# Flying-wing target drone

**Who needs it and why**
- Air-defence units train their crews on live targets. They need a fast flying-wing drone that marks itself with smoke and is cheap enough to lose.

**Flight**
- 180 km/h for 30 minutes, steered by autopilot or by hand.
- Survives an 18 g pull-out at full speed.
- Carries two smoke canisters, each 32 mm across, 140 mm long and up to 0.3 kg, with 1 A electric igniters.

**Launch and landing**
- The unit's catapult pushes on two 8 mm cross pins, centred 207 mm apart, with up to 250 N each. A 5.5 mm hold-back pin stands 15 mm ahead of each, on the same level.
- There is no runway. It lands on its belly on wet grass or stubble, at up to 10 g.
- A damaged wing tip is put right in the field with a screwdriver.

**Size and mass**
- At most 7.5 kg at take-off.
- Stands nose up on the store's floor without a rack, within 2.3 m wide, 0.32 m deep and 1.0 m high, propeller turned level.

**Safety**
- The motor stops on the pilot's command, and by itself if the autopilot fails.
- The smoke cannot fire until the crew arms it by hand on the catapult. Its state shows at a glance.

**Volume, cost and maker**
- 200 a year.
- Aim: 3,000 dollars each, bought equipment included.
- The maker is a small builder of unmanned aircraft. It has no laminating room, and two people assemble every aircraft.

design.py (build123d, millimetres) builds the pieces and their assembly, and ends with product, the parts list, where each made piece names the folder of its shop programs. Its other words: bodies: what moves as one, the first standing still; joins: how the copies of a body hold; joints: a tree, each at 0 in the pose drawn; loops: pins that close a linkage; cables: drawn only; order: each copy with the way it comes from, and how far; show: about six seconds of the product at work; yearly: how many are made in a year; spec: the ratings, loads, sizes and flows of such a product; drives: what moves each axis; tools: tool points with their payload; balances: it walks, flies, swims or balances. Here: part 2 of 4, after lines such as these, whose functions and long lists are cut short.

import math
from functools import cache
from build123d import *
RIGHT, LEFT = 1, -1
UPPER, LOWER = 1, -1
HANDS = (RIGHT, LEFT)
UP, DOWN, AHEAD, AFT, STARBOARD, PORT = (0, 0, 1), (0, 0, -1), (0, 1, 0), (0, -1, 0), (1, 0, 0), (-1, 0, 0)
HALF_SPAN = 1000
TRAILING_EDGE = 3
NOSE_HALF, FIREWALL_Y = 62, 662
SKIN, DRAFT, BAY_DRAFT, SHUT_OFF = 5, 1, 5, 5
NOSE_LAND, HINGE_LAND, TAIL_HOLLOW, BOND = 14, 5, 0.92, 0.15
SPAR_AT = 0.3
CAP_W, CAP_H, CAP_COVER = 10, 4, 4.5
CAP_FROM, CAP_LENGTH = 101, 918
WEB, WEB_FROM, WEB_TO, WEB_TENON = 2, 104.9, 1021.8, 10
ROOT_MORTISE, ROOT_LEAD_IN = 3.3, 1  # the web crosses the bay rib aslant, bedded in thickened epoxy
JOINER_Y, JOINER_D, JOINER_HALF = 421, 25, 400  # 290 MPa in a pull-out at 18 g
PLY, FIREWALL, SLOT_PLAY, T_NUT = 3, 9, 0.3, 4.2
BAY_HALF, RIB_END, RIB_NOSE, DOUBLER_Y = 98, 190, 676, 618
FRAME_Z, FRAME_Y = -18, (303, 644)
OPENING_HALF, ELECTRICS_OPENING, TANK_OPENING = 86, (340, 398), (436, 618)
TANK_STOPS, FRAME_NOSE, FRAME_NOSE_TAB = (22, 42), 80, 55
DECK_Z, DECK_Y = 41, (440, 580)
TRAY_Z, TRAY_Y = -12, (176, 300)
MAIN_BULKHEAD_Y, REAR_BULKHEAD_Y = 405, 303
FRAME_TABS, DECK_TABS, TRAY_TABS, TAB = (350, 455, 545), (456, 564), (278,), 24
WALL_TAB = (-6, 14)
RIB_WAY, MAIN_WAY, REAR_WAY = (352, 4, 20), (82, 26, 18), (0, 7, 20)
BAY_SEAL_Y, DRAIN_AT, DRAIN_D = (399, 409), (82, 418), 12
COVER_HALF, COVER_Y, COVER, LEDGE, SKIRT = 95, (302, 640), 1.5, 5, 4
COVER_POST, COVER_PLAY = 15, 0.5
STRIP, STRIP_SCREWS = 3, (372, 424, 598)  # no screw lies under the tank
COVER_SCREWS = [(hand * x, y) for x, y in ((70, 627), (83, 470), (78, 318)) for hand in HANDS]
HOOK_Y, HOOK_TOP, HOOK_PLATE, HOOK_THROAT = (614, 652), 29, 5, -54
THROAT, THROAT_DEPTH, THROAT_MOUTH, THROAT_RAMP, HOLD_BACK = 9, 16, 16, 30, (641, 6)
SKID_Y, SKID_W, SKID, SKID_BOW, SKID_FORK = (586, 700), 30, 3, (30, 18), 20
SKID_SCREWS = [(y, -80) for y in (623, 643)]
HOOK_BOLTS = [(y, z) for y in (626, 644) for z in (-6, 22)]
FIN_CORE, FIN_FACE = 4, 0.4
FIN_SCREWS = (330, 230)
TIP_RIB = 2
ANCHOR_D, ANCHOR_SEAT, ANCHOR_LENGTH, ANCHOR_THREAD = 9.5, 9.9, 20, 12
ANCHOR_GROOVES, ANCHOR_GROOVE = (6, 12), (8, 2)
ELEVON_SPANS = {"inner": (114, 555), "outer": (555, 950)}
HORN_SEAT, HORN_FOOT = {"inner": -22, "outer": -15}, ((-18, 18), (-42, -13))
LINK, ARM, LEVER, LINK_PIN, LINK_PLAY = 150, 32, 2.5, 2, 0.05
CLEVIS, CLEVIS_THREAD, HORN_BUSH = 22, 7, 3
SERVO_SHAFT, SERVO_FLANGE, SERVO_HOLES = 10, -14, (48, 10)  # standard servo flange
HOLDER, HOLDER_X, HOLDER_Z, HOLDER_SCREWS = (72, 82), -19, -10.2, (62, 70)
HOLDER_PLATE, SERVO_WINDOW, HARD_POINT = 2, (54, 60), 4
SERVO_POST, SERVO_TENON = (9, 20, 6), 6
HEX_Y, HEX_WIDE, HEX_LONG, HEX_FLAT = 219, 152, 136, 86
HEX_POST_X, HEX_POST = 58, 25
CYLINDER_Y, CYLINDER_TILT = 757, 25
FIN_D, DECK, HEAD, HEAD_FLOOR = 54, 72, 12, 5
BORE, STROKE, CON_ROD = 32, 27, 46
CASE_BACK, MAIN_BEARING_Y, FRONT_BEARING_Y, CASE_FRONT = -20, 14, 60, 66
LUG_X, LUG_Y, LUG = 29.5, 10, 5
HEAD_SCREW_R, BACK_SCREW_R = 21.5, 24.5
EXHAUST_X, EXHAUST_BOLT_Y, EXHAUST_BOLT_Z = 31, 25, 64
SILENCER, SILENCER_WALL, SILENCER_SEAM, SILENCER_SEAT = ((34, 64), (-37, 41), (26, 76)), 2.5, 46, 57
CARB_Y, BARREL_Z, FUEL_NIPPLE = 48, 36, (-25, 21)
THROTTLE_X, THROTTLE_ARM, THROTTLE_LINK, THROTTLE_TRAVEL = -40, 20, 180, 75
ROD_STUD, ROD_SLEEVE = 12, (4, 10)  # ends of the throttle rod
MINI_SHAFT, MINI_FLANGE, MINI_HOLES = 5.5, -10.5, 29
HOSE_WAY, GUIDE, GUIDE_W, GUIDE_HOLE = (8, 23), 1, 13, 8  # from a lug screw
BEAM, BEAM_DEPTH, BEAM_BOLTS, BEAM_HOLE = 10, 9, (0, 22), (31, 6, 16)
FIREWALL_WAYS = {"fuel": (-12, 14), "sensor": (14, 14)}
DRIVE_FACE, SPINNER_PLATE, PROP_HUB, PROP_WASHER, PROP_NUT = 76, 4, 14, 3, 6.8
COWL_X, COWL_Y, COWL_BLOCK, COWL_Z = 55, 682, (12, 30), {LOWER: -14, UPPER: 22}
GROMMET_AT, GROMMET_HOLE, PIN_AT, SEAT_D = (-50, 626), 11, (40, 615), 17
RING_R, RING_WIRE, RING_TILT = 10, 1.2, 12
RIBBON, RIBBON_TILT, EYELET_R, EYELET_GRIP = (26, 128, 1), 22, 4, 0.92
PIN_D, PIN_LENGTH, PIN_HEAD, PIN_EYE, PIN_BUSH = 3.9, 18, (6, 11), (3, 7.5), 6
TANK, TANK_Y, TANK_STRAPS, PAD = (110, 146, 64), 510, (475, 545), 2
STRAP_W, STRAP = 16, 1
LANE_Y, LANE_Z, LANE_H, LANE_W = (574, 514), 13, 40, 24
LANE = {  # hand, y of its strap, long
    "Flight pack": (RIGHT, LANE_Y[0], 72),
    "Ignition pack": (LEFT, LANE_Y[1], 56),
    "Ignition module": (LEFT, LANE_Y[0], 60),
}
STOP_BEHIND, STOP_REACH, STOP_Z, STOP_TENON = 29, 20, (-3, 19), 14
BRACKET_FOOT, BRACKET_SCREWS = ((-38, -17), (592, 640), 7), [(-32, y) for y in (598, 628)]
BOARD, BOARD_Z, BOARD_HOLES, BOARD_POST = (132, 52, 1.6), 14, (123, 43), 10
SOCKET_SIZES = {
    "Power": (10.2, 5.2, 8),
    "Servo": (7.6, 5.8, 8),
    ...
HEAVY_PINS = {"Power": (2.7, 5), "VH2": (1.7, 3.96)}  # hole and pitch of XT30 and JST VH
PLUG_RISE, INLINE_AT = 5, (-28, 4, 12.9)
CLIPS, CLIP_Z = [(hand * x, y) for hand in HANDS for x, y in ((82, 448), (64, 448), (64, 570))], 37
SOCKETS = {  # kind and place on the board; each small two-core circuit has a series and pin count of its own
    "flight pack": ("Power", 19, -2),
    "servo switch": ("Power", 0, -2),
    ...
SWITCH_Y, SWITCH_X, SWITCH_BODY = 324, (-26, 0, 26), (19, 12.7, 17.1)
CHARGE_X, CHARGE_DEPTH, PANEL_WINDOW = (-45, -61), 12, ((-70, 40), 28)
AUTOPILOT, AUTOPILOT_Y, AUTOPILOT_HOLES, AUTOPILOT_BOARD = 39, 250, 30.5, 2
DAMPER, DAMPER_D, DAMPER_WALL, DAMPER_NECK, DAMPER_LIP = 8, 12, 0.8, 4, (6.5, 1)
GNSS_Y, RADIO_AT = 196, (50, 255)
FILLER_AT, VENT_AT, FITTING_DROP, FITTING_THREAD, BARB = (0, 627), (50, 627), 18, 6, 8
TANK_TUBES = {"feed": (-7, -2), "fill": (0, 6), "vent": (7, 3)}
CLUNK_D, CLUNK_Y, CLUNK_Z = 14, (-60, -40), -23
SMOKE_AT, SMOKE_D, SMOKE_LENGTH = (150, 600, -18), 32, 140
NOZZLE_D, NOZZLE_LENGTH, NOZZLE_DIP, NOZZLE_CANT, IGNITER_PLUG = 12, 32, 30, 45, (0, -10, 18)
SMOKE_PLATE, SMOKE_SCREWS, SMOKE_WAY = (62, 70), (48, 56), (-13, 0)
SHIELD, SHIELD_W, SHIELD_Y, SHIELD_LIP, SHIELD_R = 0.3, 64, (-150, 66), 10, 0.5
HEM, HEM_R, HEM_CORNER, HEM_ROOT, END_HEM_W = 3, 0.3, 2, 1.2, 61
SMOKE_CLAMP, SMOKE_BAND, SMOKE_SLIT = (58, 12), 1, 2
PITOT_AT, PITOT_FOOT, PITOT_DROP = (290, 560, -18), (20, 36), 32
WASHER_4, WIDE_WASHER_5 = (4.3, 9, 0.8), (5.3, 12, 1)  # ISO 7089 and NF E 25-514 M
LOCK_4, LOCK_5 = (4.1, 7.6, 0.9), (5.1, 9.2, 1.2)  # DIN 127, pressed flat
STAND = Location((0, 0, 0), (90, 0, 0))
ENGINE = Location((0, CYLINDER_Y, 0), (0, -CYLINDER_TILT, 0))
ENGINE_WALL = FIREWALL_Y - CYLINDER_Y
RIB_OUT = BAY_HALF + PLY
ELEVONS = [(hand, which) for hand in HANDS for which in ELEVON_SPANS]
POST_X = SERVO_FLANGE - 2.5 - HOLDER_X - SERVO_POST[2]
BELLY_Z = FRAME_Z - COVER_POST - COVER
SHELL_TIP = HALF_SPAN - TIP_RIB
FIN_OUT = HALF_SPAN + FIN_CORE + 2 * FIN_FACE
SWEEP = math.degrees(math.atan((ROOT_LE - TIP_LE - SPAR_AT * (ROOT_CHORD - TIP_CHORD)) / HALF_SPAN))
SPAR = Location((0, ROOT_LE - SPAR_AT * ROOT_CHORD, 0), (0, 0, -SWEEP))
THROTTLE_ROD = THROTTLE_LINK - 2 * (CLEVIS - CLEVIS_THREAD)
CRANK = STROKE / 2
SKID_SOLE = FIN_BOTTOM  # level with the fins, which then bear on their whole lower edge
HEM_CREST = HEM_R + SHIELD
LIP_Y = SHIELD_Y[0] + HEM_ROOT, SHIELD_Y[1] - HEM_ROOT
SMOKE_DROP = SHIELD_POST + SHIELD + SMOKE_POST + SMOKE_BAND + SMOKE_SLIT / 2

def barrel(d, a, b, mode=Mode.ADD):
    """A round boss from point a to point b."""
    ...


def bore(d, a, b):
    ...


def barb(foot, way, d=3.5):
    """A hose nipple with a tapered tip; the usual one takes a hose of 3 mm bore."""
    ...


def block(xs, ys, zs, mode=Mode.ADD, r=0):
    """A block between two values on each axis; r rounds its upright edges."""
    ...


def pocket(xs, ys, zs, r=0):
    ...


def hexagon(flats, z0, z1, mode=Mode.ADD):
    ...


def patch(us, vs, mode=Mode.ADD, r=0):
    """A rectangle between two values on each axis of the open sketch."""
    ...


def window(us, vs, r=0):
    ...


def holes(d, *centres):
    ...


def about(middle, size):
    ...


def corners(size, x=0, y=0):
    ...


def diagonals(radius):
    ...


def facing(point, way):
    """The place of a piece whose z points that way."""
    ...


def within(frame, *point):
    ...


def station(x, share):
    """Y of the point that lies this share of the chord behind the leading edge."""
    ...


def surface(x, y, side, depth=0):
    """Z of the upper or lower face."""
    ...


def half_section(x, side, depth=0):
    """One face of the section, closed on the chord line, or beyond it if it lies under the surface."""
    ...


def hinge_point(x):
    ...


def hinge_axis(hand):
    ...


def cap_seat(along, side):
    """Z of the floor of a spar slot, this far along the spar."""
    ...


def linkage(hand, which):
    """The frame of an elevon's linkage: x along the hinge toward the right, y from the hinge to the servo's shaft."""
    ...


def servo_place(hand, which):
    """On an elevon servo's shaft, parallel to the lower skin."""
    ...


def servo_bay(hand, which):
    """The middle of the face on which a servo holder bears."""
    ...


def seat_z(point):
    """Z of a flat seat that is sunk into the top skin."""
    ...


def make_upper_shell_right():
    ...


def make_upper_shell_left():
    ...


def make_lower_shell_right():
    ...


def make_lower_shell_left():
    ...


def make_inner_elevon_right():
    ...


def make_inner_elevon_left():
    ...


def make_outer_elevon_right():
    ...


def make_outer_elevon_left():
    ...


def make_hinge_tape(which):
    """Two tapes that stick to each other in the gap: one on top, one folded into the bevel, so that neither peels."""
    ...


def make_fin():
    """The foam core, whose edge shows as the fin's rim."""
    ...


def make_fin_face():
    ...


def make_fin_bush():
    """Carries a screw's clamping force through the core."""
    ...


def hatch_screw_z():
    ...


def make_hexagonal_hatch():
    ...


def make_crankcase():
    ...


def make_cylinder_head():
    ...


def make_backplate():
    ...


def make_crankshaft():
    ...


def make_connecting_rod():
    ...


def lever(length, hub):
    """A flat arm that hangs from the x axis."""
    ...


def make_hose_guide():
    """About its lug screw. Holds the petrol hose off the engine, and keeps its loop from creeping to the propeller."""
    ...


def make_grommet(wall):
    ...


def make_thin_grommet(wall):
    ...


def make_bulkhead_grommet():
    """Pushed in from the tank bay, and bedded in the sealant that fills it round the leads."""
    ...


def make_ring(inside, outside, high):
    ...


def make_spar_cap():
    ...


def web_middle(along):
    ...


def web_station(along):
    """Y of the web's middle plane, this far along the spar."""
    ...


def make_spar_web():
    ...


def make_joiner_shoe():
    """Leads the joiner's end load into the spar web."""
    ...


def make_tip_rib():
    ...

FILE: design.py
def make_fin_anchor():
    with BuildPart() as anchor:
        barrel(ANCHOR_D, (0, 0, -ANCHOR_LENGTH), (0, 0, 0))
        chamfer(anchor.edges().sort_by(Axis.Z)[-1], 0.5)
        for depth in ANCHOR_GROOVES:  # keys for the epoxy
            add(Pos(0, 0, -depth - ANCHOR_GROOVE[1]) * make_ring(ANCHOR_GROOVE[0], ANCHOR_D + 1, ANCHOR_GROOVE[1]), mode=Mode.SUBTRACT)
        bore(3.3, (0, 0, -ANCHOR_LENGTH), (0, 0, 0))
        CounterSinkHole(2, 2.3, ANCHOR_THREAD, 90)
    return anchor.part


# ---------------------------------------------------------------- centre box


def make_bay_rib():
    """Flat: x is the aircraft's Y, y its Z. It runs on past the firewall, whose tab sits in a closed mortise."""
    eased = lambda a, b: (a - SLOT_PLAY / 2, b + SLOT_PLAY / 2)
    with BuildPart() as rib:
        with BuildSketch():
            for side in (UPPER, LOWER):
                add(half_section(RIB_OUT, side, SKIN) & Face.make_rect(RIB_NOSE - RIB_END, 80, Plane(((RIB_NOSE + RIB_END) / 2, side * 40, 0))))
                window(about(station(BAY_HALF + PLY / 2, SPAR_AT), CAP_W + 2), (cap_seat(CAP_FROM, side) - side * (CAP_H + 0.3), side * 70))
            window(about(web_station(WEB_FROM - PLY / 2), ROOT_MORTISE), about(web_middle(WEB_FROM), TAB + 2 * SLOT_PLAY))
            window(eased(FIREWALL_Y - FIREWALL, FIREWALL_Y), eased(*WALL_TAB))
            for y in (MAIN_BULKHEAD_Y, REAR_BULKHEAD_Y):
                window(eased(y - PLY, y), eased(*WALL_TAB))
            for tabs, z, high in ((FRAME_TABS, FRAME_Z, PLY), (TRAY_TABS, TRAY_Z, PLY), (DECK_TABS, DECK_Z, 20)):
                for y in tabs:
                    window(eased(*about(y, TAB)), eased(z, z + high))
            for y in LANE_Y:
                for z in about(LANE_Z, LANE_H + STRAP):
                    window(about(y, STRAP_W + 2), about(z, 3), 1)
                window(eased(y - STOP_BEHIND - PLY, y - STOP_BEHIND), eased(*about(sum(STOP_Z) / 2, STOP_TENON)))
            holes(JOINER_D + 2 * BOND, (JOINER_Y, 0))
            holes(RIB_WAY[2], RIB_WAY[:2])
            holes(4.5, *HOOK_BOLTS)
        extrude(amount=PLY)
    return rib.part


def make_rib_doubler():
    """Fills the corner of rib, frame and firewall, backs the hook's screws and stops the flight pack. Flat, as the rib."""
    ends = DOUBLER_Y, FIREWALL_Y - FIREWALL
    with BuildPart() as doubler:
        with BuildSketch():
            Polygon(*[(y, FRAME_Z + PLY) for y in ends], *[(y, surface(BAY_HALF, y, UPPER, SKIN + BOND)) for y in ends[::-1]], align=None)
            holes(4.5, *HOOK_BOLTS)
        extrude(amount=FIREWALL)
    return doubler.part


def make_pack_stop():
    """Takes a pack's weight at the launch. Flat: x outward from the rib's inner face, y the aircraft's Z."""
    with BuildPart() as stop:
        with BuildSketch():
            patch((-STOP_REACH, 0), STOP_Z, r=1)
            patch((0, PLY), about(sum(STOP_Z) / 2, STOP_TENON))
        extrude(amount=PLY)
    return stop.part


def cross_wall(y, bottom=None):
    """The outline of a wall between the bay ribs, with its two tabs."""
    top = [(x, surface(x, y, UPPER, SKIN)) for x in (BAY_HALF, 0, -BAY_HALF)]
    low = [(x, surface(x, y, LOWER, SKIN) if bottom is None else bottom) for x in (-BAY_HALF, 0, BAY_HALF)]
    Polygon(*top, *low, align=None)
    patch((-RIB_OUT, RIB_OUT), WALL_TAB)


def on_firewall(x, z):
    point = within(ENGINE, x, 0, z)
    return point.X, point.Z


def make_firewall():
    with BuildPart() as wall:
        with BuildSketch():
            cross_wall(FIREWALL_Y)
            holes(5.5, *[on_firewall(hand * LUG_X, z) for hand in HANDS for z in BEAM_BOLTS])
            for hand in HANDS:
                window(about(hand * FRAME_NOSE_TAB, TAB + SLOT_PLAY), (-40, FRAME_Z + PLY + SLOT_PLAY / 2))
            holes(GROMMET_HOLE, *[on_firewall(*way) for way in FIREWALL_WAYS.values()])
            with Locations(on_firewall(THROTTLE_X, BARREL_Z - THROTTLE_ARM - 1.7)):
                RectangleRounded(8, 20, 1.5, rotation=CYLINDER_TILT, mode=Mode.SUBTRACT)
        extrude(amount=FIREWALL)
    return wall.part


def make_main_bulkhead():
    """Shuts the tank bay off from the board and the switches."""
    with BuildPart() as wall:
        with BuildSketch():
            cross_wall(MAIN_BULKHEAD_Y - PLY, FRAME_Z + PLY)
            holes(MAIN_WAY[2], *[(hand * MAIN_WAY[0], MAIN_WAY[1]) for hand in HANDS])
            holes(T_NUT, *corners(BOARD_HOLES, 0, BOARD_Z))
        extrude(amount=PLY)
    return wall.part


def make_rear_bulkhead():
    with BuildPart() as wall:
        with BuildSketch():
            cross_wall(REAR_BULKHEAD_Y - PLY)
            for x in (-62, REAR_WAY[0], 62):
                window(about(x, 46), about(REAR_WAY[1], REAR_WAY[2]), 8)
        extrude(amount=PLY)
    return wall.part


def shelf(ys, tabs):
    patch((-BAY_HALF, BAY_HALF), ys)
    for y in tabs:
        patch((-RIB_OUT, RIB_OUT), about(y, TAB))


def make_hatch_frame():
    """Its cross bar and two tongues stop the tank both ways; its nose is keyed into the firewall."""
    with BuildPart() as frame:
        with BuildSketch():
            shelf(FRAME_Y, FRAME_TABS)
            patch((-FRAME_NOSE, FRAME_NOSE), (FRAME_Y[1], FIREWALL_Y - FIREWALL))
            window(about(on_firewall(-LUG_X, BEAM_BOLTS[0])[0], WIDE_WASHER_5[1] + 2), (FRAME_Y[1], FIREWALL_Y))
            for ys in (ELECTRICS_OPENING, TANK_OPENING):
                window((-OPENING_HALF, OPENING_HALF), ys, 8)
            for hand in HANDS:
                patch(about(hand * FRAME_NOSE_TAB, TAB), (FRAME_Y[1], FIREWALL_Y))
                patch([hand * x for x in TANK_STOPS], (TANK_Y + TANK[1] / 2 + 0.5, TANK_OPENING[1] + 5), r=3)
            with Locations(*COVER_SCREWS):
                Circle(8.5)
            holes(T_NUT, *COVER_SCREWS)
            holes(6.4, FILLER_AT, VENT_AT)
            holes(3.2, *BRACKET_SCREWS)
            holes(8.4, *[(x, SWITCH_Y) for x in CHARGE_X])
            for x in SWITCH_X:
                window(about(x, SWITCH_BODY[0] + SLOT_PLAY), about(SWITCH_Y, SWITCH_BODY[1] + SLOT_PLAY))
        extrude(amount=PLY)
    return frame.part


def make_tank_deck():
    with BuildPart() as deck:
        with BuildSketch():
            shelf(DECK_Y, DECK_TABS)
            window(about(0, 80), about(TANK_Y, 40), 10)
            for hand in HANDS:
                window(about(hand * 78, 22), about(TANK_Y, 110), 8)
                for y in TANK_STRAPS:
                    window(about(hand * (TANK[0] + STRAP) / 2, 3), about(y, STRAP_W + 2), 1)
        extrude(amount=PLY)
    return deck.part


def make_avionics_tray():
    rear, waist = TRAY_Y[0], TRAY_TABS[0] - TAB
    with BuildPart() as tray:
        with BuildSketch():
            shelf((waist, TRAY_Y[1]), TRAY_TABS)
            Polygon((-HEX_FLAT / 2, rear), (HEX_FLAT / 2, rear), (BAY_HALF, waist), (-BAY_HALF, waist), align=None)
            holes(DAMPER_NECK, *corners([AUTOPILOT_HOLES] * 2, 0, AUTOPILOT_Y))
            holes(3.4, *[(hand * HEX_POST_X, HEX_Y) for hand in HANDS])
            for hand in HANDS:
                window(about(hand * 31, 24), about(GNSS_Y + 10, 36), 6)
                window(about(hand * 78, 22), about(TRAY_TABS[0] - 2, 32), 6)
        extrude(amount=PLY)
    return tray.part


def make_bay_seal():
    """Carries the main bulkhead on down to the belly cover; drawn as squeezed, by a quarter."""
    with BuildPart() as seal:
        block(about(0, 2 * (COVER_HALF - LEDGE)), BAY_SEAL_Y, (BELLY_Z + COVER, FRAME_Z))
        block((-BAY_HALF, BAY_HALF), BAY_SEAL_Y, (surface(BAY_HALF, BAY_SEAL_Y[0], LOWER, SKIN), FRAME_Z))
    return seal.part


def make_belly_cover():
    with BuildPart() as cover:
        with BuildSketch():
            patch(about(0, 2 * (COVER_HALF - COVER_PLAY)), (COVER_Y[0] + COVER_PLAY, COVER_Y[1] - COVER_PLAY), r=14)
            window(PANEL_WINDOW[0], about(SWITCH_Y, PANEL_WINDOW[1]), 6)
            holes(11, FILLER_AT, VENT_AT)
            holes(DRAIN_D, *[(hand * DRAIN_AT[0], DRAIN_AT[1]) for hand in HANDS])  # air from the throttle rod's slot sweeps the tank bay and leaves here
            holes(3.4, *COVER_SCREWS, *[(0, y) for y in STRIP_SCREWS])
        extrude(amount=COVER)
    return cover.part


def make_belly_strip():
    """Keeps stubble off the cover at a landing; z points away from the cover."""
    with BuildPart() as strip:
        block(about(0, 26), (STRIP_SCREWS[0] - 14, STRIP_SCREWS[-1] + 14), (0, STRIP), r=12)
        with Locations(*[(0, y, STRIP) for y in STRIP_SCREWS]):
            CounterSinkHole(1.7, 3.36, counter_sink_angle=90)
    return strip.part


def make_launch_hook():
    """Flat: x is the aircraft's Y, y its Z. The throat opens aft and takes the catapult's 8 mm pin; the hole ahead of it takes the hold-back's shear pin."""
    rear = HOOK_Y[0]
    ramp = (THROAT_MOUTH - THROAT) / 2 / math.tan(math.radians(THROAT_RAMP))
    with BuildPart() as hook:
        with BuildSketch():
            patch(HOOK_Y, (SKID_SOLE + SKID, HOOK_TOP), r=5)
            with Locations((rear, HOOK_THROAT)):
                SlotOverall(2 * THROAT_DEPTH, THROAT, mode=Mode.SUBTRACT)
                Polygon((0, -THROAT_MOUTH / 2), (ramp, -THROAT / 2), (ramp, THROAT / 2), (0, THROAT_MOUTH / 2), align=None, mode=Mode.SUBTRACT)
            holes(HOLD_BACK[1], (HOLD_BACK[0], HOOK_THROAT))
            holes(4, *HOOK_BOLTS, *SKID_SCREWS)  # tapped M4
        extrude(amount=HOOK_PLATE)
    return hook.part


def make_skid():
    """A ski on the hook's foot; its bow meets the ground ahead of the smoke generator."""
    (tail, nose), (bow, rise), top = SKID_Y, SKID_BOW, SKID_SOLE + SKID_FORK
    sole = [(tail, SKID_SOLE), (nose - bow, SKID_SOLE), (nose, SKID_SOLE + rise)]
    deck = [(y, z + SKID) for y, z in sole]
    fork = HOOK_Y[0] - SKID, HOOK_Y[1] + SKID
    with BuildPart() as skid:
        with BuildSketch(Plane.YZ) as runner:
            Polygon(*sole, *deck[::-1], align=None)
            fillet(runner.vertices().group_by(Axis.X)[1], 40)
        extrude(amount=SKID_W / 2, both=True)
        block(about(0, SKID_W), SKID_Y, (SKID_SOLE, top + 5), Mode.INTERSECT, 10)
        with BuildSketch(Plane.YZ) as spine:
            Polygon(*deck, (fork[1], top), (fork[0], top), align=None)
            fillet([v for v in spine.vertices() if abs(v.X - deck[1][0]) < 1], 40)
        extrude(amount=SKID / 2, both=True)
        block(about(0, HOOK_PLATE + 2 * SKID), fork, (SKID_SOLE, top), r=2)
        pocket(about(0, HOOK_PLATE + 0.2), (HOOK_Y[0] - 0.2, HOOK_Y[1] + 0.2), (SKID_SOLE + SKID, top))
        chamfer(skid.faces().filter_by(Axis.Z).sort_by(Axis.Z)[-1].inner_wires()[0].edges(), 0.6)
        for y, z in SKID_SCREWS:
            bore(4.3, (-SKID_W, y, z), (SKID_W, y, z))
    return skid.part


def make_engine_beam():
    """Flat: x forward from the firewall, y up the cylinder."""
    length, top = LUG_Y + 8 - ENGINE_WALL, BEAM_BOLTS[1] + 7
    with BuildPart() as beam:
        with BuildSketch() as outline:
            Polygon((0, -BEAM_DEPTH), (length, -BEAM_DEPTH), (length, 0), (70, 0), (20, top), (0, top), align=None)
            fillet([v for v in outline.vertices() if 1 < v.X < length - 1], 12)
            fillet(outline.vertices().group_by(Axis.X)[-1], 2)
            holes(BEAM_HOLE[2], BEAM_HOLE[:2])
        extrude(amount=BEAM)
        for start, way, d, core, thread, depth in beam_threads():
            start, way = Vector(start), Vector(way)
            bore(core, start, start + way * depth)
            with Locations(facing(start, -way)):
                CounterSinkHole(d / 2, d / 2 + 0.3, thread, 90)
    return beam.part


def beam_threads():
    """Mouth, direction, size, tap drill, depth of thread and of hole."""
    ends = [((0, y, BEAM / 2), (1, 0, 0), 5, 4.2, 12, 15) for y in BEAM_BOLTS]
    return ends + [((y - ENGINE_WALL, 0, BEAM / 2), (0, -1, 0), 4, 3.3, BEAM_DEPTH + 2, BEAM_DEPTH + 4) for y in (-LUG_Y, LUG_Y)]


def make_cowl_block():
    wide, long = COWL_BLOCK
    with BuildPart() as part:
        block(about(0, wide), (0, long), tuple(COWL_Z.values()))
        bore(4, *[(0, COWL_Y - FIREWALL_Y, z) for z in COWL_Z.values()])
    return part.part


# ---------------------------------------------------------------- servos and linkages


def make_servo_frame():
    with BuildPart() as frame:
        with BuildSketch():
            RectangleRounded(*HOLDER, 4)
            RectangleRounded(*SERVO_WINDOW, 3, mode=Mode.SUBTRACT)
            holes(1.6, *corners(HOLDER_SCREWS))
        extrude(amount=HARD_POINT)
    return frame.part


def make_servo_holder():
    """The lid of a servo bay; the servo hangs on it between two posts."""
    with BuildPart() as holder:
        with BuildSketch():
            RectangleRounded(*HOLDER, 4)
            window((-HOLDER_X - 2.5, -HOLDER_X + 6.5), about(0, 46), 2.5)
            holes(2.4, *corners(HOLDER_SCREWS))
            for y in about(0, SERVO_HOLES[0]):
                window(about(POST_X + SERVO_POST[2] / 2, SERVO_POST[2] + SLOT_PLAY), about(y, SERVO_TENON + SLOT_PLAY))
        extrude(amount=HOLDER_PLATE)
    return holder.part


def make_servo_post():
    """Flat: x outward from the screws, y up from the holder."""
    wide, high, thick = SERVO_POST
    with BuildPart() as part:
        with BuildSketch():
            patch((-3.8, wide - 3.8), (0, high))
            patch(about(0, SERVO_TENON), (-HOLDER_PLATE, 0))
            holes(1.6, *[(0, z) for z in about(-HOLDER_Z, SERVO_HOLES[1])])
        extrude(amount=thick)
    return part.part


def make_servo_case():
    """About its shaft, the x axis; the arm lies at x = 0."""
    with BuildPart() as case:
        block((-42, -7), about(SERVO_SHAFT, 40), about(0, 20))
        fillet(case.edges().filter_by(Axis.X), 2)
        barrel(14, (-7, 0, 0), (-5, 0, 0))
        block((SERVO_FLANGE - 2.5, SERVO_FLANGE), about(SERVO_SHAFT, 55), about(0, 18))
        for y, z in corners(SERVO_HOLES, SERVO_SHAFT):
            bore(2.5, (-20, y, z), (-10, y, z))
        bore(6, (-14, 0, 0), (-5, 0, 0))
    return case.part


def make_servo_shaft():
    """25-tooth spline, 5.9 mm; drawn without its teeth."""
    with BuildPart() as shaft:
        barrel(5.9, (-13.95, 0, 0), (-0.5, 0, 0))
        bore(3, (-7, 0, 0), (0, 0, 0))
    return shaft.part


def make_servo_arm(length):
    with BuildPart() as arm:
        lever(length, 12)
        barrel(10, (-4.5, 0, 0), (0, 0, 0))
        bore(5.9, (-4.5, 0, 0), (-0.5, 0, 0))
        bore(3.2, (-1, 0, 0), (2, 0, 0))
    return arm.part


def make_horn(which):
    seat, (xs, ys) = HORN_SEAT[which], HORN_FOOT
    with BuildPart() as horn:
        block(xs, ys, (seat - 2, seat), r=4)
        with BuildSketch(Plane.YZ.offset(-LEVER / 2)):
            Polygon((ys[1] - 0.5, seat - 1), (ys[0] + 2, seat - 1), (ys[0] + 2, seat - 3), (-12, -ARM - 4), (0, -ARM - 4), (2, -ARM + 3.4), align=None)
            with Locations((0, -ARM)):
                Circle(4)
            holes(HORN_BUSH + 2 * BOND, (0, -ARM))
        extrude(amount=LEVER)
    return horn.part


def make_clevis():
    with BuildPart() as clevis:
        block(about(0, 6), (-3, 12), about(0, 6))
        fillet(clevis.edges().filter_by(Axis.X).group_by(Axis.Y)[0], 2)
        barrel(5.5, (0, 12, 0), (0, CLEVIS, 0))
        pocket(about(0, LEVER + 0.2), (-4, 10), (-4, 4))
        bore(LINK_PIN, (-4, 0, 0), (4, 0, 0))
        bore(3, (0, 12, 0), (0, CLEVIS, 0))
    return clevis.part


def make_clevis_pin():
    with BuildPart() as pin:
        barrel(LINK_PIN + 0.02, (-3, 0, 0), (3, 0, 0))
        barrel(3.5, (-3.8, 0, 0), (-3, 0, 0))
    return pin.part


def make_throttle_servo():
    with BuildPart() as case:
        block((-32, -7), about(MINI_SHAFT, 23), about(0, 12))
        barrel(11, (-7, 0, 0), (-5, 0, 0))
        block((MINI_FLANGE - 1.5, MINI_FLANGE), about(MINI_SHAFT, 34), about(0, 12))
        for y in about(MINI_SHAFT, MINI_HOLES):
            bore(2.4, (-20, y, 0), (-8, y, 0))
        bore(6, (-14, 0, 0), (-5, 0, 0))
    return case.part


def make_throttle_bracket():
    """Stands on the hatch frame and leans with the cylinder; its two screws are reached through the belly."""
    face, middle = THROTTLE_X - MINI_FLANGE + 1.5, CARB_Y - THROTTLE_LINK + MINI_SHAFT
    xs, ys, high = BRACKET_FOOT
    floor = FRAME_Z + PLY
    with BuildPart() as upright:
        block((face, face + 5), about(middle, 36), about(BARREL_Z, 18))
        block((face, face + 5), (middle - 18, ys[1] - CYLINDER_Y), (-8, BARREL_Z))
        pocket((face, face + 5), about(middle, 23.4), about(BARREL_Z, 12.4))
        for y in about(middle, MINI_HOLES):
            bore(1.7, (face, y, BARREL_Z), (face + 5, y, BARREL_Z))
    with BuildPart() as bracket:
        add(ENGINE * upright.part)
        split(bisect_by=Plane.XY.offset(floor))
        block(xs, ys, (floor, floor + high), r=2)
        for x, y in BRACKET_SCREWS:
            bore(2.3, (x, y, floor), (x, y, floor + high))
    return bracket.part


# ---------------------------------------------------------------- fuel, electrics and payload


def make_case(size, r, wall=0):
    """A bought unit's housing with rounded edges, about its middle."""
    with BuildPart() as case:
        Box(*size)
        fillet(case.edges(), r)
        if wall:
            add(make_case([v - 2 * wall for v in size], r - wall), mode=Mode.SUBTRACT)
    return case.part


def make_main_tank():
    front = TANK[1] / 2
    with BuildPart() as tank:
        add(make_case(TANK, 12, 1.2))
        barrel(26, (0, front - 1, 0), (0, front + 8, 0))
        bore(22, (0, front - 2, 0), (0, front + 8, 0))
    return tank.part


def make_tank_stopper():
    """Fill and vent tubes rise to the tank's top, so that neither drains it. The feed is a limp hose to a weighted felt
    filter, which follows the fuel and holds bubbles back; it is drawn at rest on the floor."""
    front, roof = TANK[1] / 2, TANK[2] / 2 - 5
    with BuildPart() as stopper:
        barrel(22, (0, front, 0), (0, front + 8, 0))
        barrel(26, (0, front + 8, 0), (0, front + 10, 0))
        for name, (x, z) in TANK_TUBES.items():
            barb((x, front + 10, z), AHEAD)
            if name == "feed":
                barrel(CLUNK_D, *[(x, y, CLUNK_Z) for y in CLUNK_Y])
                with BuildLine() as hose:
                    Spline((x, front, z), (x, CLUNK_Y[1], CLUNK_Z), tangents=(AFT, AFT))
                for d, mode in ((5, Mode.ADD), (2.5, Mode.SUBTRACT)):
                    with BuildSketch(Plane((x, front, z), z_dir=AFT)):
                        Circle(d / 2)
                    sweep(path=hose.line, mode=mode)
                bore(2.5, *[(x, y, CLUNK_Z) for y in CLUNK_Y])
            else:
                barrel(3.5, (x, front - 10, z), (x, front, z))
                barrel(3, (x, front - 7, z), (x, front - 7, roof))
                bore(2, (x, front - 7, z), (x, front - 7, roof))
            bore(2.5, (x, front - 9 * (name != "feed"), z), (x, front + 10 + BARB, z))
    return stopper.part


def lane_size(name):
    return LANE_W, LANE[name][2], LANE_H


def make_fuel_fitting():
    """Its outer barb stands clear of the belly cover, so that no vapour or overflow enters the bay."""
    with BuildPart() as fitting:
        hexagon(10, -6, 0)
        barrel(6, (0, 0, -FITTING_DROP), (0, 0, 7))
        barb((0, 0, 7), UP)
        barb((0, 0, -FITTING_DROP), DOWN)
        bore(2.5, (0, 0, -FITTING_DROP - BARB), (0, 0, 7 + BARB))
    return fitting.part


def make_filler_cap():
    """Screws onto the fitting until its floor, a rubber disc, shuts the barb; the disc is not drawn."""
    with BuildPart() as cap:
        barrel(9, (0, 0, -BARB - 2), (0, 0, FITTING_THREAD))
        chamfer(cap.edges().sort_by(Axis.Z)[0], 1)
        bore(6, (0, 0, -1.5), (0, 0, FITTING_THREAD))
        bore(4.5, (0, 0, -BARB), (0, 0, 0))
    return cap.part


def make_strap(xs, zs):
    """A closed hook-and-loop strap round this rectangle."""
    with BuildPart() as strap:
        with BuildSketch(Plane.XZ):
            patch((xs[0] - STRAP, xs[1] + STRAP), (zs[0] - STRAP, zs[1] + STRAP), r=STRAP)
            window(xs, zs)
        extrude(amount=STRAP_W / 2, both=True)
    return strap.part


def make_pad():
    with BuildPart() as pad:
        block(about(0, 56), about(0, 34), (0, PAD), r=3)
    return pad.part


def make_power_board():
    with BuildPart() as board:
        with BuildSketch():
            Rectangle(*BOARD[:2])
            holes(3.2, *corners(BOARD_HOLES))
            for heavy, (d, pitch) in HEAVY_PINS.items():
                holes(d, *[(pin, y) for kind, x, y in SOCKETS.values() if kind == heavy for pin in about(x, pitch)])
        extrude(amount=BOARD[2])
    return board.part


def make_socket(kind):
    long, wide, high = SOCKET_SIZES[kind]
    with BuildPart() as socket:
        block(about(0, long), about(0, wide), (0, high))
        pocket(about(0, long - 1.4), about(0, wide - 1.4), (2, high))
        pocket(about(0, 1.5), (0, wide), (2, high))  # keyway
    return socket.part


def make_plug(kind):
    long, wide, high = SOCKET_SIZES[kind]
    with BuildPart() as plug:
        block(about(0, long - 1.4), about(0, wide - 1.4), (2, high))
        block(about(0, 1.3), (0, wide / 2), (2, high))
        block(about(0, long), about(0, wide), (high, high + PLUG_RISE))
    return plug.part


def make_cable_clip():
    """About the lead that it holds."""
    with BuildPart() as clip:
        with BuildSketch(Plane.XZ):
            patch(about(0, 12), (2.5, DECK_Z - CLIP_Z))
            patch(about(0, 8), about(0, 6), r=2)
            window(about(0, 6), about(0, 4), 1)
        extrude(amount=4, both=True)
    return clip.part


def make_rocker_switch():
    end = SWITCH_BODY[0] / 2
    with BuildPart() as switch:
        block((0, end), about(0, SWITCH_BODY[1]), (-11, 0))
        pocket((end - 2, end), about(0, 8), (-10, 0))
        with BuildSketch(Plane.XZ):  # spring catch behind the panel
            Polygon((end - 0.7, -1), (end - 0.7, -10), (end, -10), (end, -7), (end + 0.75, -PLY), (end, -PLY), (end, -1), align=None)
        extrude(amount=3, both=True)
        mirror(about=Plane.YZ)
        block(about(0, 21), about(0, 15), (0, 2))
        with BuildSketch(Plane.XZ):
            Polygon((-8.3, 2), (8.3, 2), (8, 5.1), (-8.3, 3), align=None)
        extrude(amount=5, both=True)
        for x in (-3.5, 3.5):
            block(about(x, 0.8), about(0, 4.8), (-SWITCH_BODY[2], -11))
    return switch.part


def make_charge_socket():
    """About the face of its flange."""
    with BuildPart() as socket:
        hexagon(10, -3, 0)
        barrel(8, (0, 0, -10), (0, 0, CHARGE_DEPTH))
        for x, y in ((-1.7, -0.6), (1.7, -0.6), (0, 1.7)):
            bore(1, (x, y, -10), (x, y, -4))
    return socket.part


def make_autopilot():
    with BuildPart() as autopilot:
        with BuildSketch():
            RectangleRounded(AUTOPILOT, AUTOPILOT, 3)
            holes(DAMPER_NECK, *corners([AUTOPILOT_HOLES] * 2))  # 30.5 mm stack pattern, with its holes for soft mounts
        extrude(amount=AUTOPILOT_BOARD)
        block(about(0, AUTOPILOT), about(0, 22), (AUTOPILOT_BOARD, 11))
        block(about(0, 22), about(0, AUTOPILOT), (AUTOPILOT_BOARD, 11))
    return autopilot.part


def make_damper():
    """A hollow ball that keeps the engine's shaking from the inertial sensors; its necks button into tray and autopilot."""
    (across, lip), top = DAMPER_LIP, DAMPER + AUTOPILOT_BOARD
    with BuildPart() as damper:
        with BuildSketch(Plane.XZ):
            patch(about(0, DAMPER_NECK), (-PLY, top))
            for z in (-PLY - lip, 0, DAMPER - lip, top):
                patch(about(0, across), (z, z + lip))
            with Locations((0, DAMPER / 2)):
                SlotOverall(DAMPER_D, DAMPER)
                SlotOverall(DAMPER_D - 2 * DAMPER_WALL, DAMPER - 2 * DAMPER_WALL, mode=Mode.SUBTRACT)
            window((-DAMPER_D, DAMPER_NECK / 2 - DAMPER_WALL), (-PLY - lip, top + lip))
        revolve(axis=Axis.Z)
    return damper.part


def make_module(size, top):
    """A small bought board with its can, patch or sensor on top."""
    with BuildPart() as module:
        block(about(0, size[0]), about(0, size[1]), (0, size[2]), r=2)
        block(about(0, top[0]), about(0, top[1]), (size[2], size[2] + top[2]), r=1)
    return module.part


def smoke_ways():
    """A way for the igniter's lead on each side, so that one piece serves both wings."""
    return [(hand * SMOKE_WAY[0], SMOKE_WAY[1]) for hand in HANDS]


def make_smoke_plate():
    with BuildPart() as plate:
        with BuildSketch():
            RectangleRounded(*SMOKE_PLATE, 5)
            holes(T_NUT, *corners(SMOKE_SCREWS))
            holes(GUIDE_HOLE, *smoke_ways())
        extrude(amount=HARD_POINT)
    return plate.part


def shield_holes():
    return (3.4, corners(SMOKE_SCREWS)), (GUIDE_HOLE, smoke_ways())


def hem(length):
    """A rim of the shield, about its outer corner: the sheet runs out along y and folds back over its upper face."""
    with BuildPart() as rim:
        block(about(0, length), (-HEM_ROOT, -HEM_CREST), (0, SHIELD))
        with BuildSketch(Plane.XZ.offset(HEM_CREST)):
            patch(about(0, length), (0, SHIELD))
        revolve(axis=Axis((0, -HEM_CREST, HEM_CREST), STARBOARD), revolution_arc=180)
        block(about(0, length), (-HEM_CREST - HEM, -HEM_CREST), (2 * HEM_CREST - SHIELD, 2 * HEM_CREST))
        fillet(rim.edges().filter_by(Axis.Z).group_by(Axis.Y)[0], HEM_CORNER)
    return rim.part

def make_heat_shield():
    """A bright channel between can and wing, with the slipstream on both its faces; z points away from the wing.
    Lips and ends are hemmed inward, for the hand that changes the can."""
    long = LIP_Y[1] - LIP_Y[0]
    with BuildPart() as shield:
        with BuildSketch(Plane.XZ.offset(-LIP_Y[1])):
            patch(about(0, SHIELD_W), (0, 2 * SHIELD_LIP), r=SHIELD_R + SHIELD)
            window(about(0, SHIELD_W - 2 * SHIELD), (SHIELD, 2 * SHIELD_LIP), SHIELD_R)
            window(about(0, SHIELD_W), (SHIELD_LIP - HEM_ROOT, 2 * SHIELD_LIP))
        extrude(amount=long)
        with Locations(*[Plane((hand * SHIELD_W / 2, sum(LIP_Y) / 2, SHIELD_LIP), x_dir=(0, -hand, 0), z_dir=(-hand, 0, 0)) for hand in HANDS]):
            add(hem(long))
        with Locations(Pos(0, SHIELD_Y[1]), Pos(0, SHIELD_Y[0]) * Rot(0, 0, 180)):
            add(hem(END_HEM_W))
        with BuildSketch():
            for d, centres in shield_holes():
                with Locations(*centres):
                    Circle(d / 2)
        extrude(amount=SHIELD, mode=Mode.SUBTRACT)
    return shield.part


def make_smoke_clamp():
    """One half of a two-screw pipe clamp, about the can's axis."""
    across, wide = SMOKE_CLAMP
    with BuildPart() as clamp:
        with BuildSketch(Plane.XZ):
            Circle(SMOKE_D / 2 + SMOKE_BAND)
            patch(about(0, across), (0, SMOKE_SLIT / 2 + SMOKE_BAND))
            holes(SMOKE_D, (0, 0))
            window(about(0, across), (-SMOKE_D, SMOKE_SLIT / 2))
        extrude(amount=wide / 2, both=True)
        for x in about(0, SMOKE_SCREWS[0]):
            bore(3.4, (x, 0, 0), (x, 0, SMOKE_D))
    return clamp.part


def make_smoke_generator():
    """Its angled nozzle, toward -z, throws the jet away from the wing."""
    half, dip = SMOKE_LENGTH / 2, math.radians(NOZZLE_DIP)
    root, way = Vector(0, 4 - half, 0), Vector(0, -math.cos(dip), -math.sin(dip))
    with BuildPart() as can:
        barrel(SMOKE_D, (0, -half, 0), (0, half, 0))
        fillet(can.edges().sort_by(Axis.Y)[-1], 10)
        barrel(NOZZLE_D, root, root + way * NOZZLE_LENGTH)
        bore(NOZZLE_D - 2, root, root + way * NOZZLE_LENGTH)
        block(about(0, 7), (IGNITER_PLUG[1] - 10, IGNITER_PLUG[1]), about(IGNITER_PLUG[2] - 1, 6))
    return can.part


def make_pitot_mast():
    with BuildPart() as mast:
        block(about(0, PITOT_FOOT[0]), about(0, PITOT_FOOT[1]), (-4, 0), r=5)
        with BuildSketch():
            Ellipse(3.5, 9)
        extrude(amount=-PITOT_DROP)
        barrel(9, (0, -11, -PITOT_DROP), (0, 16, -PITOT_DROP))
        barb((0, 0, 0), UP, 3.2)  # for hose 2.5 x 4
        bore(1.4, (0, 0, -2), (0, 0, BARB))
        bore(2.5, (0, 0, -PITOT_DROP), (0, 0, -2))
        bore(3, (0, -2, -PITOT_DROP), (0, 4, -PITOT_DROP))
        bore(4 + 2 * BOND, (0, 4, -PITOT_DROP), (0, 16, -PITOT_DROP))
    return mast.part


# ---------------------------------------------------------------- standard parts

HEADS = {  # across, high
    ("ISO4762", 3): (5.5, 3),
    ("ISO4762", 4): (7, 4),
    ("ISO4762", 5): (8.5, 5),
    ("ISO7045", 3): (5.6, 2.4),
    ("ISO7045", 4): (8, 3.1),
    ("ISO10642", 3): (6.72, 1.86),
    ("TAPPING", 2.2): (4.2, 1.8),
    ("TAPPING", 2.9): (5.5, 2.4),
}


@cache
def make_screw(kind, d, length):
    across, high = HEADS[kind, d]
    with BuildPart() as screw:
        barrel(d, (0, 0, -length), (0, 0, 0))
        chamfer(screw.edges().sort_by(Axis.Z)[0], d * (0.4 if kind == "TAPPING" else 0.12))
        if kind == "ISO10642":
            Cone(d / 2, across / 2, high, align=(Align.CENTER, Align.CENTER, Align.MAX))
            hexagon(2, -1.3, 0, Mode.SUBTRACT)
        else:
            barrel(across, (0, 0, 0), (0, 0, high))
            chamfer(screw.edges().sort_by(Axis.Z)[-1], high * (0.1 if kind == "ISO4762" else 0.35))
        if kind == "ISO4762":
            hexagon(max(d - 1, 2.5), high * 0.45, high, Mode.SUBTRACT)
        elif kind != "ISO10642":
            for size in ((d, d / 5), (d / 5, d)):
                pocket(about(0, size[0]), about(0, size[1]), (high / 2, high))
    return screw.part


@cache
def make_nut(d, flats, high, collar=0):
    with BuildPart() as nut:
        hexagon(flats, 0, high)
        if collar:
            barrel(flats - 0.6, (0, 0, high), (0, 0, high + collar))
        bore(d, (0, 0, 0), (0, 0, high + collar))
    return nut.part


def make_t_nut():
    with BuildPart() as nut:
        barrel(10, (0, 0, 0), (0, 0, 1))
        barrel(T_NUT, (0, 0, -2.8), (0, 0, 0))
        bore(3, (0, 0, -3), (0, 0, 1))
    return nut.part


def make_spacer(length):
    """Male and female M3; the stud points to -z."""
    with BuildPart() as part:
        hexagon(5.5, 0, length)
        barrel(3, (0, 0, -5), (0, 0, 0))
        bore(3, (0, 0, length - spacer_thread(length)), (0, 0, length))
    return part.part


def spacer_thread(length):
    return min(9, length - 3)


def make_insert():
    with BuildPart() as insert:
        barrel(4, (0, 0, -6), (0, 0, 0))
        bore(3, (0, 0, -6), (0, 0, 0))
    return insert.part


def make_pushrod(centres):
    """Threaded M3 rod for two clevises whose pins lie this far apart."""
    with BuildPart() as rod:
        barrel(3, (0, 0, 0), (0, 0, 2 * (CLEVIS - CLEVIS_THREAD) - centres))
    return rod.part


def make_throttle_rod():
    """Carbon, so that it rings well above the engine's top speed; an M3 stud is bonded to each end by its sleeve."""
    across, long = ROD_SLEEVE
    with BuildPart() as rod:
        add(make_pushrod(THROTTLE_LINK))
        for z in (-ROD_STUD - long, ROD_STUD - THROTTLE_ROD):
            barrel(across, (0, 0, z), (0, 0, z + long))
    return rod.part


# ---------------------------------------------------------------- places, in the aircraft's frame

HERE = Location()
ALONG_Y = Rot(-90, 0, 0)
ROLLED = Rot(0, 180, 0)
PROP = Pos(0, CYLINDER_Y + DRIVE_FACE, 0) * ALONG_Y
BARREL = ENGINE * Pos(0, CARB_Y, BARREL_Z)
THROTTLE_SHAFT = BARREL * Pos(THROTTLE_X, -THROTTLE_LINK, 0)
PLUG_SEAT = ENGINE * Pos(0, 0, DECK + HEAD)
POWER_BOARD = Plane.XZ.offset(BOARD_POST + PLY - MAIN_BULKHEAD_Y).location * Pos(0, BOARD_Z)
PIN_SEAT = Pos(*PIN_AT, seat_z(PIN_AT))
RING = PIN_SEAT * Pos(0, -RING_R - 0.3, PIN_BUSH + PIN_EYE[1])
EYELET = RING * Pos(0, -RING_R - 0.8, 0) * Rot(0, -RIBBON_TILT, 0)
TRAY_TOP = TRAY_Z + PLY
SERVO_SHAFTS = [linkage(hand, which) * Pos(0, LINK, 0) for hand, which in ELEVONS]
SERVOS = [servo_place(hand, which) * Rot(0, 90 - 90 * hand, 0) for hand, which in ELEVONS]
SERVO_BAYS = [servo_bay(*elevon) for elevon in ELEVONS]
RODS = [(linkage(*elevon) * Pos(0, 0, -ARM), LINK) for elevon in ELEVONS] + [(THROTTLE_SHAFT * Pos(0, 0, -THROTTLE_ARM), THROTTLE_LINK)]
CLEVISES = [rod * end for rod, length in RODS for end in (HERE, Pos(0, length, 0) * Rot(180, 0, 0))]
SMOKE_FEET = [Pos(hand * SMOKE_AT[0], SMOKE_AT[1], SMOKE_AT[2] - HARD_POINT) * ROLLED for hand in HANDS]
SMOKE_CANS = [Pos(within(foot, 0, 0, SMOKE_DROP)) * Rot(0, -NOZZLE_CANT * hand, 0) for foot, hand in zip(SMOKE_FEET, HANDS)]
SMOKE_POSTS = [foot * Pos(x, y) for foot in SMOKE_FEET for x, y in corners(SMOKE_SCREWS)]
INLINES = [servo * Pos(*INLINE_AT[:2], hand * INLINE_AT[2]) * ALONG_Y for servo, (hand, _) in zip(SERVOS, ELEVONS)]
BEAM_SEATS = [ENGINE * facing((hand * LUG_X, ENGINE_WALL - FIREWALL, z), AFT) for hand in HANDS for z in BEAM_BOLTS]
LUG_SEATS = [ENGINE * Pos(x, y, LUG + GUIDE * (x < 0)) for x, y in corners((2 * LUG_X, 2 * LUG_Y))]
HOSE_GUIDES = [ENGINE * Pos(-LUG_X, way * LUG_Y, LUG) * Rot(0, 0, 90 - 90 * way) for way in (1, -1)]
CHARGE_SOCKETS = [Pos(x, SWITCH_Y, FRAME_Z) * Rot(0, 0, 90) for x in CHARGE_X]
SILENCER_SEATS = [ENGINE * facing((SILENCER_SEAT, y, EXHAUST_BOLT_Z), STARBOARD) for y in (-EXHAUST_BOLT_Y, EXHAUST_BOLT_Y)]
DAMPERS = [Pos(x, y, TRAY_TOP) for x, y in corners([AUTOPILOT_HOLES] * 2, 0, AUTOPILOT_Y)]
BOARD_POSTS = [POWER_BOARD * Pos(x, y) for x, y in corners(BOARD_HOLES)]
FITTINGS = [Pos(x, y, FRAME_Z) for x, y in (FILLER_AT, VENT_AT)]
TELEMETRY_ANTENNA = Plane.XZ.offset(PLY - REAR_BULKHEAD_Y).location * Pos(RADIO_AT[0] - 10, 23)
RECEIVER_ANTENNA = Plane.YZ.offset(-BAY_HALF).location * Pos(225, 4)


def spar(hand):
    return SPAR if hand == RIGHT else SPAR * Rot(0, 0, 180 + 2 * SWEEP)


def cap_place(hand, side):
    root, tip = cap_seat(CAP_FROM, side), cap_seat(CAP_FROM + CAP_LENGTH, side)
    return spar(hand) * Pos(CAP_FROM, 0, root - side * CAP_H / 2) * Rot(0, math.degrees(math.atan((root - tip) / CAP_LENGTH)), 0)


def side_plates(inner, thick):
    """A flat piece on the right and on the left, its inner face this far from the middle."""
    return [Plane.YZ.offset(x).location for x in (inner, -inner - thick)]


def outward(x, points):
    """Places that face the tips, right and left, at these (Y, Z)."""
    return [facing((hand * x, y, z), (hand, 0, 0)) for hand in HANDS for y, z in points]


def lane_rear(name):
    return LANE[name][1] - STOP_BEHIND + 0.5


def lane(name):
    hand, _, long = LANE[name]
    return Pos(hand * (BAY_HALF - PAD - LANE_W / 2), lane_rear(name) + long / 2, LANE_Z)


def lane_strap_place(name):
    hand, y = LANE[name][:2]
    return Pos(0, y, LANE_Z) * Rot(0, 0, 90 - 90 * hand)


def sockets(kind):
    return [POWER_BOARD * Pos(x, y, BOARD[2]) for sort, x, y in SOCKETS.values() if sort == kind]


def each(piece, places, *washers):
    """A copy at each place, on top of these washers."""
    return [STAND * place * Pos(0, 0, sum(washer[2] for washer in washers)) * piece for place in places]


if __name__ == "__main__":
    fin_holes = [(y, 0) for y in FIN_SCREWS]
    fin_seats = outward(FIN_OUT, fin_holes)
    hook_seats = [place * ROLLED for place in outward(BAY_HALF - FIREWALL, HOOK_BOLTS)]
    tapes = {
        which: [Plane(hinge_point(x), x_dir=hinge_axis(hand) * hand, z_dir=hinge_axis(hand).cross(hinge_point(x) - Vector(x, station(x, 1), TRAILING_EDGE / 2)) * hand).location for hand in HANDS for x in [hand * sum(span) / 2]]
        for which, span in ELEVON_SPANS.items()
    }
    assembly = Compound(
        children=[
            STAND * make_upper_shell_right(),  # Upper shell right-1
            STAND * make_upper_shell_left(),  # Upper shell left-1
            STAND * make_lower_shell_right(),  # Lower shell right-1
            STAND * make_lower_shell_left(),  # Lower shell left-1
            *each(make_spar_cap(), [cap_place(hand, side) for hand in HANDS for side in (UPPER, LOWER)]),  # Spar cap
            *each(make_spar_web(), [spar(hand) * Plane.XZ.offset(hand * (CAP_W + WEB) / 2 - WEB / 2).location for hand in HANDS]),  # Spar web
            STAND * facing((-JOINER_HALF, JOINER_Y, 0), STARBOARD) * make_ring(JOINER_D - 2, JOINER_D, 2 * JOINER_HALF),  # Joiner-1
            *each(make_joiner_shoe(), [Pos(0, JOINER_Y, 0) * turn for turn in (HERE, ROLLED)]),  # Joiner shoe
            *each(make_tip_rib(), side_plates(SHELL_TIP, TIP_RIB)),  # Tip rib
            *each(make_fin_anchor(), outward(SHELL_TIP, fin_holes)),  # Fin anchor
            *each(make_fin(), side_plates(HALF_SPAN + FIN_FACE, FIN_CORE)),  # Fin
            *each(make_fin_face(), side_plates(HALF_SPAN, FIN_FACE)),  # Inner fin face
            *each(make_fin_face(), side_plates(FIN_OUT - FIN_FACE, FIN_FACE)),  # Outer fin face
            *each(make_fin_bush(), outward(HALF_SPAN + FIN_FACE, fin_holes)),  # Fin bush
            *each(make_ring(*WASHER_4), fin_seats),  # Fin washer
            *each(make_screw("ISO7045", 4, 16), fin_seats, WASHER_4),  # Fin screw
            *each(make_bay_rib(), side_plates(BAY_HALF, PLY)),  # Bay rib
            *each(make_rib_doubler(), side_plates(BAY_HALF - FIREWALL, FIREWALL)),  # Rib doubler
            *each(make_pack_stop(), [Pos(0, -STOP_BEHIND - PLY / 2, -LANE_Z) * lane_strap_place(name) * Pos(BAY_HALF, PLY / 2, 0) * Plane.XZ.location for name in LANE]),  # Pack stop
            STAND * Plane.XZ.offset(-FIREWALL_Y).location * make_firewall(),  # Firewall-1
            STAND * Plane.XZ.offset(-MAIN_BULKHEAD_Y).location * make_main_bulkhead(),  # Main bulkhead-1
            *each(make_bulkhead_grommet(), [facing((hand * MAIN_WAY[0], MAIN_BULKHEAD_Y, MAIN_WAY[1]), AHEAD) for hand in HANDS]),  # Bulkhead grommet
            STAND * make_bay_seal(),  # Bay seal-1
            STAND * Plane.XZ.offset(-REAR_BULKHEAD_Y).location * make_rear_bulkhead(),  # Rear bulkhead-1
            STAND * Pos(0, 0, FRAME_Z) * make_hatch_frame(),  # Hatch frame-1
            STAND * Pos(0, 0, DECK_Z) * make_tank_deck(),  # Tank deck-1
            STAND * Pos(0, 0, TRAY_Z) * make_avionics_tray(),  # Avionics tray-1
            *each(make_t_nut(), [Pos(x, y, FRAME_Z + PLY) for x, y in COVER_SCREWS]),  # T-nut
            *each(make_t_nut(), [hole * Pos(0, 0, -BOARD_POST - PLY) * ROLLED for hole in BOARD_POSTS]),  # T-nut
            *each(make_t_nut(), [foot * ROLLED * Pos(x, y, HARD_POINT) for foot in SMOKE_FEET for x, y in corners(SMOKE_SCREWS)]),  # T-nut
            STAND * Pos(0, 0, BELLY_Z) * make_belly_cover(),  # Belly cover-1
            STAND * Pos(0, 0, BELLY_Z) * ROLLED * make_belly_strip(),  # Belly strip-1
            *each(make_screw("ISO10642", 3, 10), [facing((0, y, BELLY_Z - STRIP), DOWN) for y in STRIP_SCREWS]),  # Strip screw
            *each(make_nut(3, 5.5, 2.4, 1.6), [Pos(0, y, BELLY_Z + COVER) for y in STRIP_SCREWS]),  # Strip nut
            *each(make_spacer(COVER_POST), [facing((x, y, FRAME_Z), DOWN) for x, y in COVER_SCREWS]),  # Cover post
            *each(make_screw("ISO7045", 3, 8), [facing((x, y, BELLY_Z), DOWN) for x, y in COVER_SCREWS]),  # Cover screw
            STAND * make_hexagonal_hatch(),  # Hexagonal hatch-1
            *each(make_nut(3, 5.5, HEX_POST), [Pos(hand * HEX_POST_X, HEX_Y, TRAY_TOP) for hand in HANDS]),  # Hatch post
            *each(make_screw("ISO7045", 3, 8), [facing((hand * HEX_POST_X, HEX_Y, TRAY_Z), DOWN) for hand in HANDS]),  # Post screw
            *each(make_screw("ISO10642", 3, 12), [Pos(hand * HEX_POST_X, HEX_Y, hatch_screw_z()) for hand in HANDS]),  # Hatch screw
            *each(make_launch_hook(), side_plates(RIB_OUT, HOOK_PLATE)),  # Launch hook
            *each(make_ring(*WASHER_4), hook_seats),  # Hook washer
            *each(make_ring(*LOCK_4), hook_seats, WASHER_4),  # Hook lock washer
            *each(make_screw("ISO4762", 4, 20), hook_seats, WASHER_4, LOCK_4),  # Hook screw
            *each(make_skid(), [Pos(hand * (RIB_OUT + HOOK_PLATE / 2), 0, 0) for hand in HANDS]),  # Skid
            *each(make_screw("ISO7045", 4, 10), outward(RIB_OUT + HOOK_PLATE + SKID, SKID_SCREWS)),  # Skid screw
            STAND * make_inner_elevon_right(),  # Inner elevon right-1
            STAND * make_outer_elevon_right(),  # Outer elevon right-1
            STAND * make_inner_elevon_left(),  # Inner elevon left-1
            STAND * make_outer_elevon_left(),  # Outer elevon left-1
            *each(make_hinge_tape("inner"), tapes["inner"]),  # Inner hinge tape
            *each(make_hinge_tape("outer"), tapes["outer"]),  # Outer hinge tape
            *each(make_horn("inner"), [linkage(hand, "inner") for hand in HANDS]),  # Inner horn
            *each(make_horn("outer"), [linkage(hand, "outer") for hand in HANDS]),  # Outer horn
            *each(make_ring(LINK_PIN + LINK_PLAY, HORN_BUSH, LEVER), [linkage(*elevon) * facing((-LEVER / 2, 0, -ARM), STARBOARD) for elevon in ELEVONS]),  # Horn bush
            *each(make_servo_frame(), SERVO_BAYS),  # Servo frame
            *each(make_servo_holder(), [bay * Pos(0, 0, -HOLDER_PLATE) for bay in SERVO_BAYS]),  # Servo holder
            *each(make_servo_post(), [bay * Plane.YZ.offset(POST_X + SERVO_POST[2] / 2).location * turn * Pos(SERVO_HOLES[0] / 2, 0, -SERVO_POST[2] / 2) for bay in SERVO_BAYS for turn in (HERE, ROLLED)]),  # Servo post
            *each(make_screw("TAPPING", 2.2, 6.5), [bay * facing((x, y, -HOLDER_PLATE), DOWN) for bay in SERVO_BAYS for x, y in corners(HOLDER_SCREWS)]),  # Holder screw
            *each(make_servo_case(), SERVOS),  # Elevon servo
            *each(make_servo_shaft(), SERVOS),  # Elevon servo shaft
            *each(make_socket("Servo"), INLINES),  # Inline socket
            *each(make_plug("Servo"), INLINES),  # Inline plug
            *each(make_screw("TAPPING", 2.2, 9.5), [servo * facing((SERVO_FLANGE, y, z), STARBOARD) for servo in SERVOS for y, z in corners(SERVO_HOLES, SERVO_SHAFT)]),  # Servo screw
            *each(make_servo_arm(ARM), [shaft * Rot(0, 0, 90 - 90 * hand) for shaft, (hand, _) in zip(SERVO_SHAFTS, ELEVONS)]),  # Servo arm
            *each(make_screw("ISO7045", 3, 6), [servo * facing((LEVER / 2, 0, 0), STARBOARD) for servo in [*SERVOS, THROTTLE_SHAFT * ROLLED]]),  # Arm screw
            *each(make_clevis(), CLEVISES),  # Clevis
            *each(make_clevis_pin(), CLEVISES),  # Clevis pin
            *each(make_nut(3, 5.5, 2.4), [clevis * Pos(0, CLEVIS, 0) * ALONG_Y for clevis in CLEVISES]),  # Clevis nut
            *each(make_pushrod(LINK), [clevis * facing((0, CLEVIS - CLEVIS_THREAD, 0), AFT) for clevis in CLEVISES[:8:2]]),  # Pushrod
            STAND * CLEVISES[8] * facing((0, CLEVIS - CLEVIS_THREAD, 0), AFT) * make_throttle_rod(),  # Throttle rod-1
            STAND * THROTTLE_SHAFT * ROLLED * make_throttle_servo(),  # Throttle servo-1
            STAND * THROTTLE_SHAFT * ROLLED * make_servo_shaft(),  # Throttle servo shaft-1
            STAND * THROTTLE_SHAFT * Rot(0, 0, 180) * make_servo_arm(THROTTLE_ARM),  # Throttle arm-1
            *each(make_screw("TAPPING", 2.2, 6.5), [THROTTLE_SHAFT * facing((-MINI_FLANGE, y, 0), PORT) for y in about(MINI_SHAFT, MINI_HOLES)]),  # Throttle servo screw
            STAND * make_throttle_bracket(),  # Throttle bracket-1
            *each(make_screw("TAPPING", 2.9, 9.5), [facing((x, y, FRAME_Z), DOWN) for x, y in BRACKET_SCREWS]),  # Bracket screw
            *each(make_engine_beam(), [ENGINE * place * Pos(ENGINE_WALL, 0) for place in side_plates(LUG_X - BEAM / 2, BEAM)]),  # Engine beam
            *each(make_ring(*WIDE_WASHER_5), BEAM_SEATS),  # Beam washer
            *each(make_ring(*LOCK_5), BEAM_SEATS, WIDE_WASHER_5),  # Beam lock washer
            *each(make_screw("ISO4762", 5, 20), BEAM_SEATS, WIDE_WASHER_5, LOCK_5),  # Beam bolt
            *each(make_ring(*LOCK_4), LUG_SEATS),  # Engine lock washer
            *each(make_screw("ISO4762", 4, 16), LUG_SEATS, LOCK_4),  # Engine screw
            *each(make_hose_guide(), HOSE_GUIDES),  # Hose guide
            *each(make_thin_grommet(GUIDE), [guide * facing((0, HOSE_WAY[0], HOSE_WAY[1] - LUG), AFT) for guide in HOSE_GUIDES]),  # Guide grommet
            *each(make_grommet(FIREWALL), [ENGINE * facing((x, ENGINE_WALL, z), AHEAD) for x, z in FIREWALL_WAYS.values()]),  # Firewall grommet
            STAND * ENGINE * make_crankcase(),  # Crankcase-1
            STAND * ENGINE * Pos(0, 0, DECK) * make_cylinder_head(),  # Cylinder head-1
            STAND * ENGINE * Pos(0, CASE_BACK, 0) * make_backplate(),  # Engine backplate-1
            *each(make_screw("ISO4762", 3, 10), [ENGINE * Pos(x, y, DECK + HEAD_FLOOR) for x, y in diagonals(HEAD_SCREW_R)]),  # Case screw
            *each(make_screw("ISO4762", 3, 10), [ENGINE * facing((x, CASE_BACK - 3, z), AFT) for x, z in diagonals(BACK_SCREW_R)]),  # Case screw
            STAND * ENGINE * make_crankshaft(),  # Crankshaft-1
            STAND * ENGINE * Pos(0, MAIN_BEARING_Y, 0) * ALONG_Y * make_ring(19.3, 28, 7),  # Main bearing outer-1
            STAND * ENGINE * Pos(0, MAIN_BEARING_Y, 0) * ALONG_Y * make_ring(15, 19.2, 7),  # Main bearing inner-1
            STAND * ENGINE * Pos(0, FRONT_BEARING_Y, 0) * ALONG_Y * make_ring(13.9, 22, 6),  # Front bearing outer-1
            STAND * ENGINE * Pos(0, FRONT_BEARING_Y, 0) * ALONG_Y * make_ring(10, 13.8, 6),  # Front bearing inner-1
            STAND * ENGINE * Pos(CRANK, 0, 0) * Rot(0, -math.degrees(math.asin(CRANK / CON_ROD)), 0) * make_connecting_rod(),  # Connecting rod-1
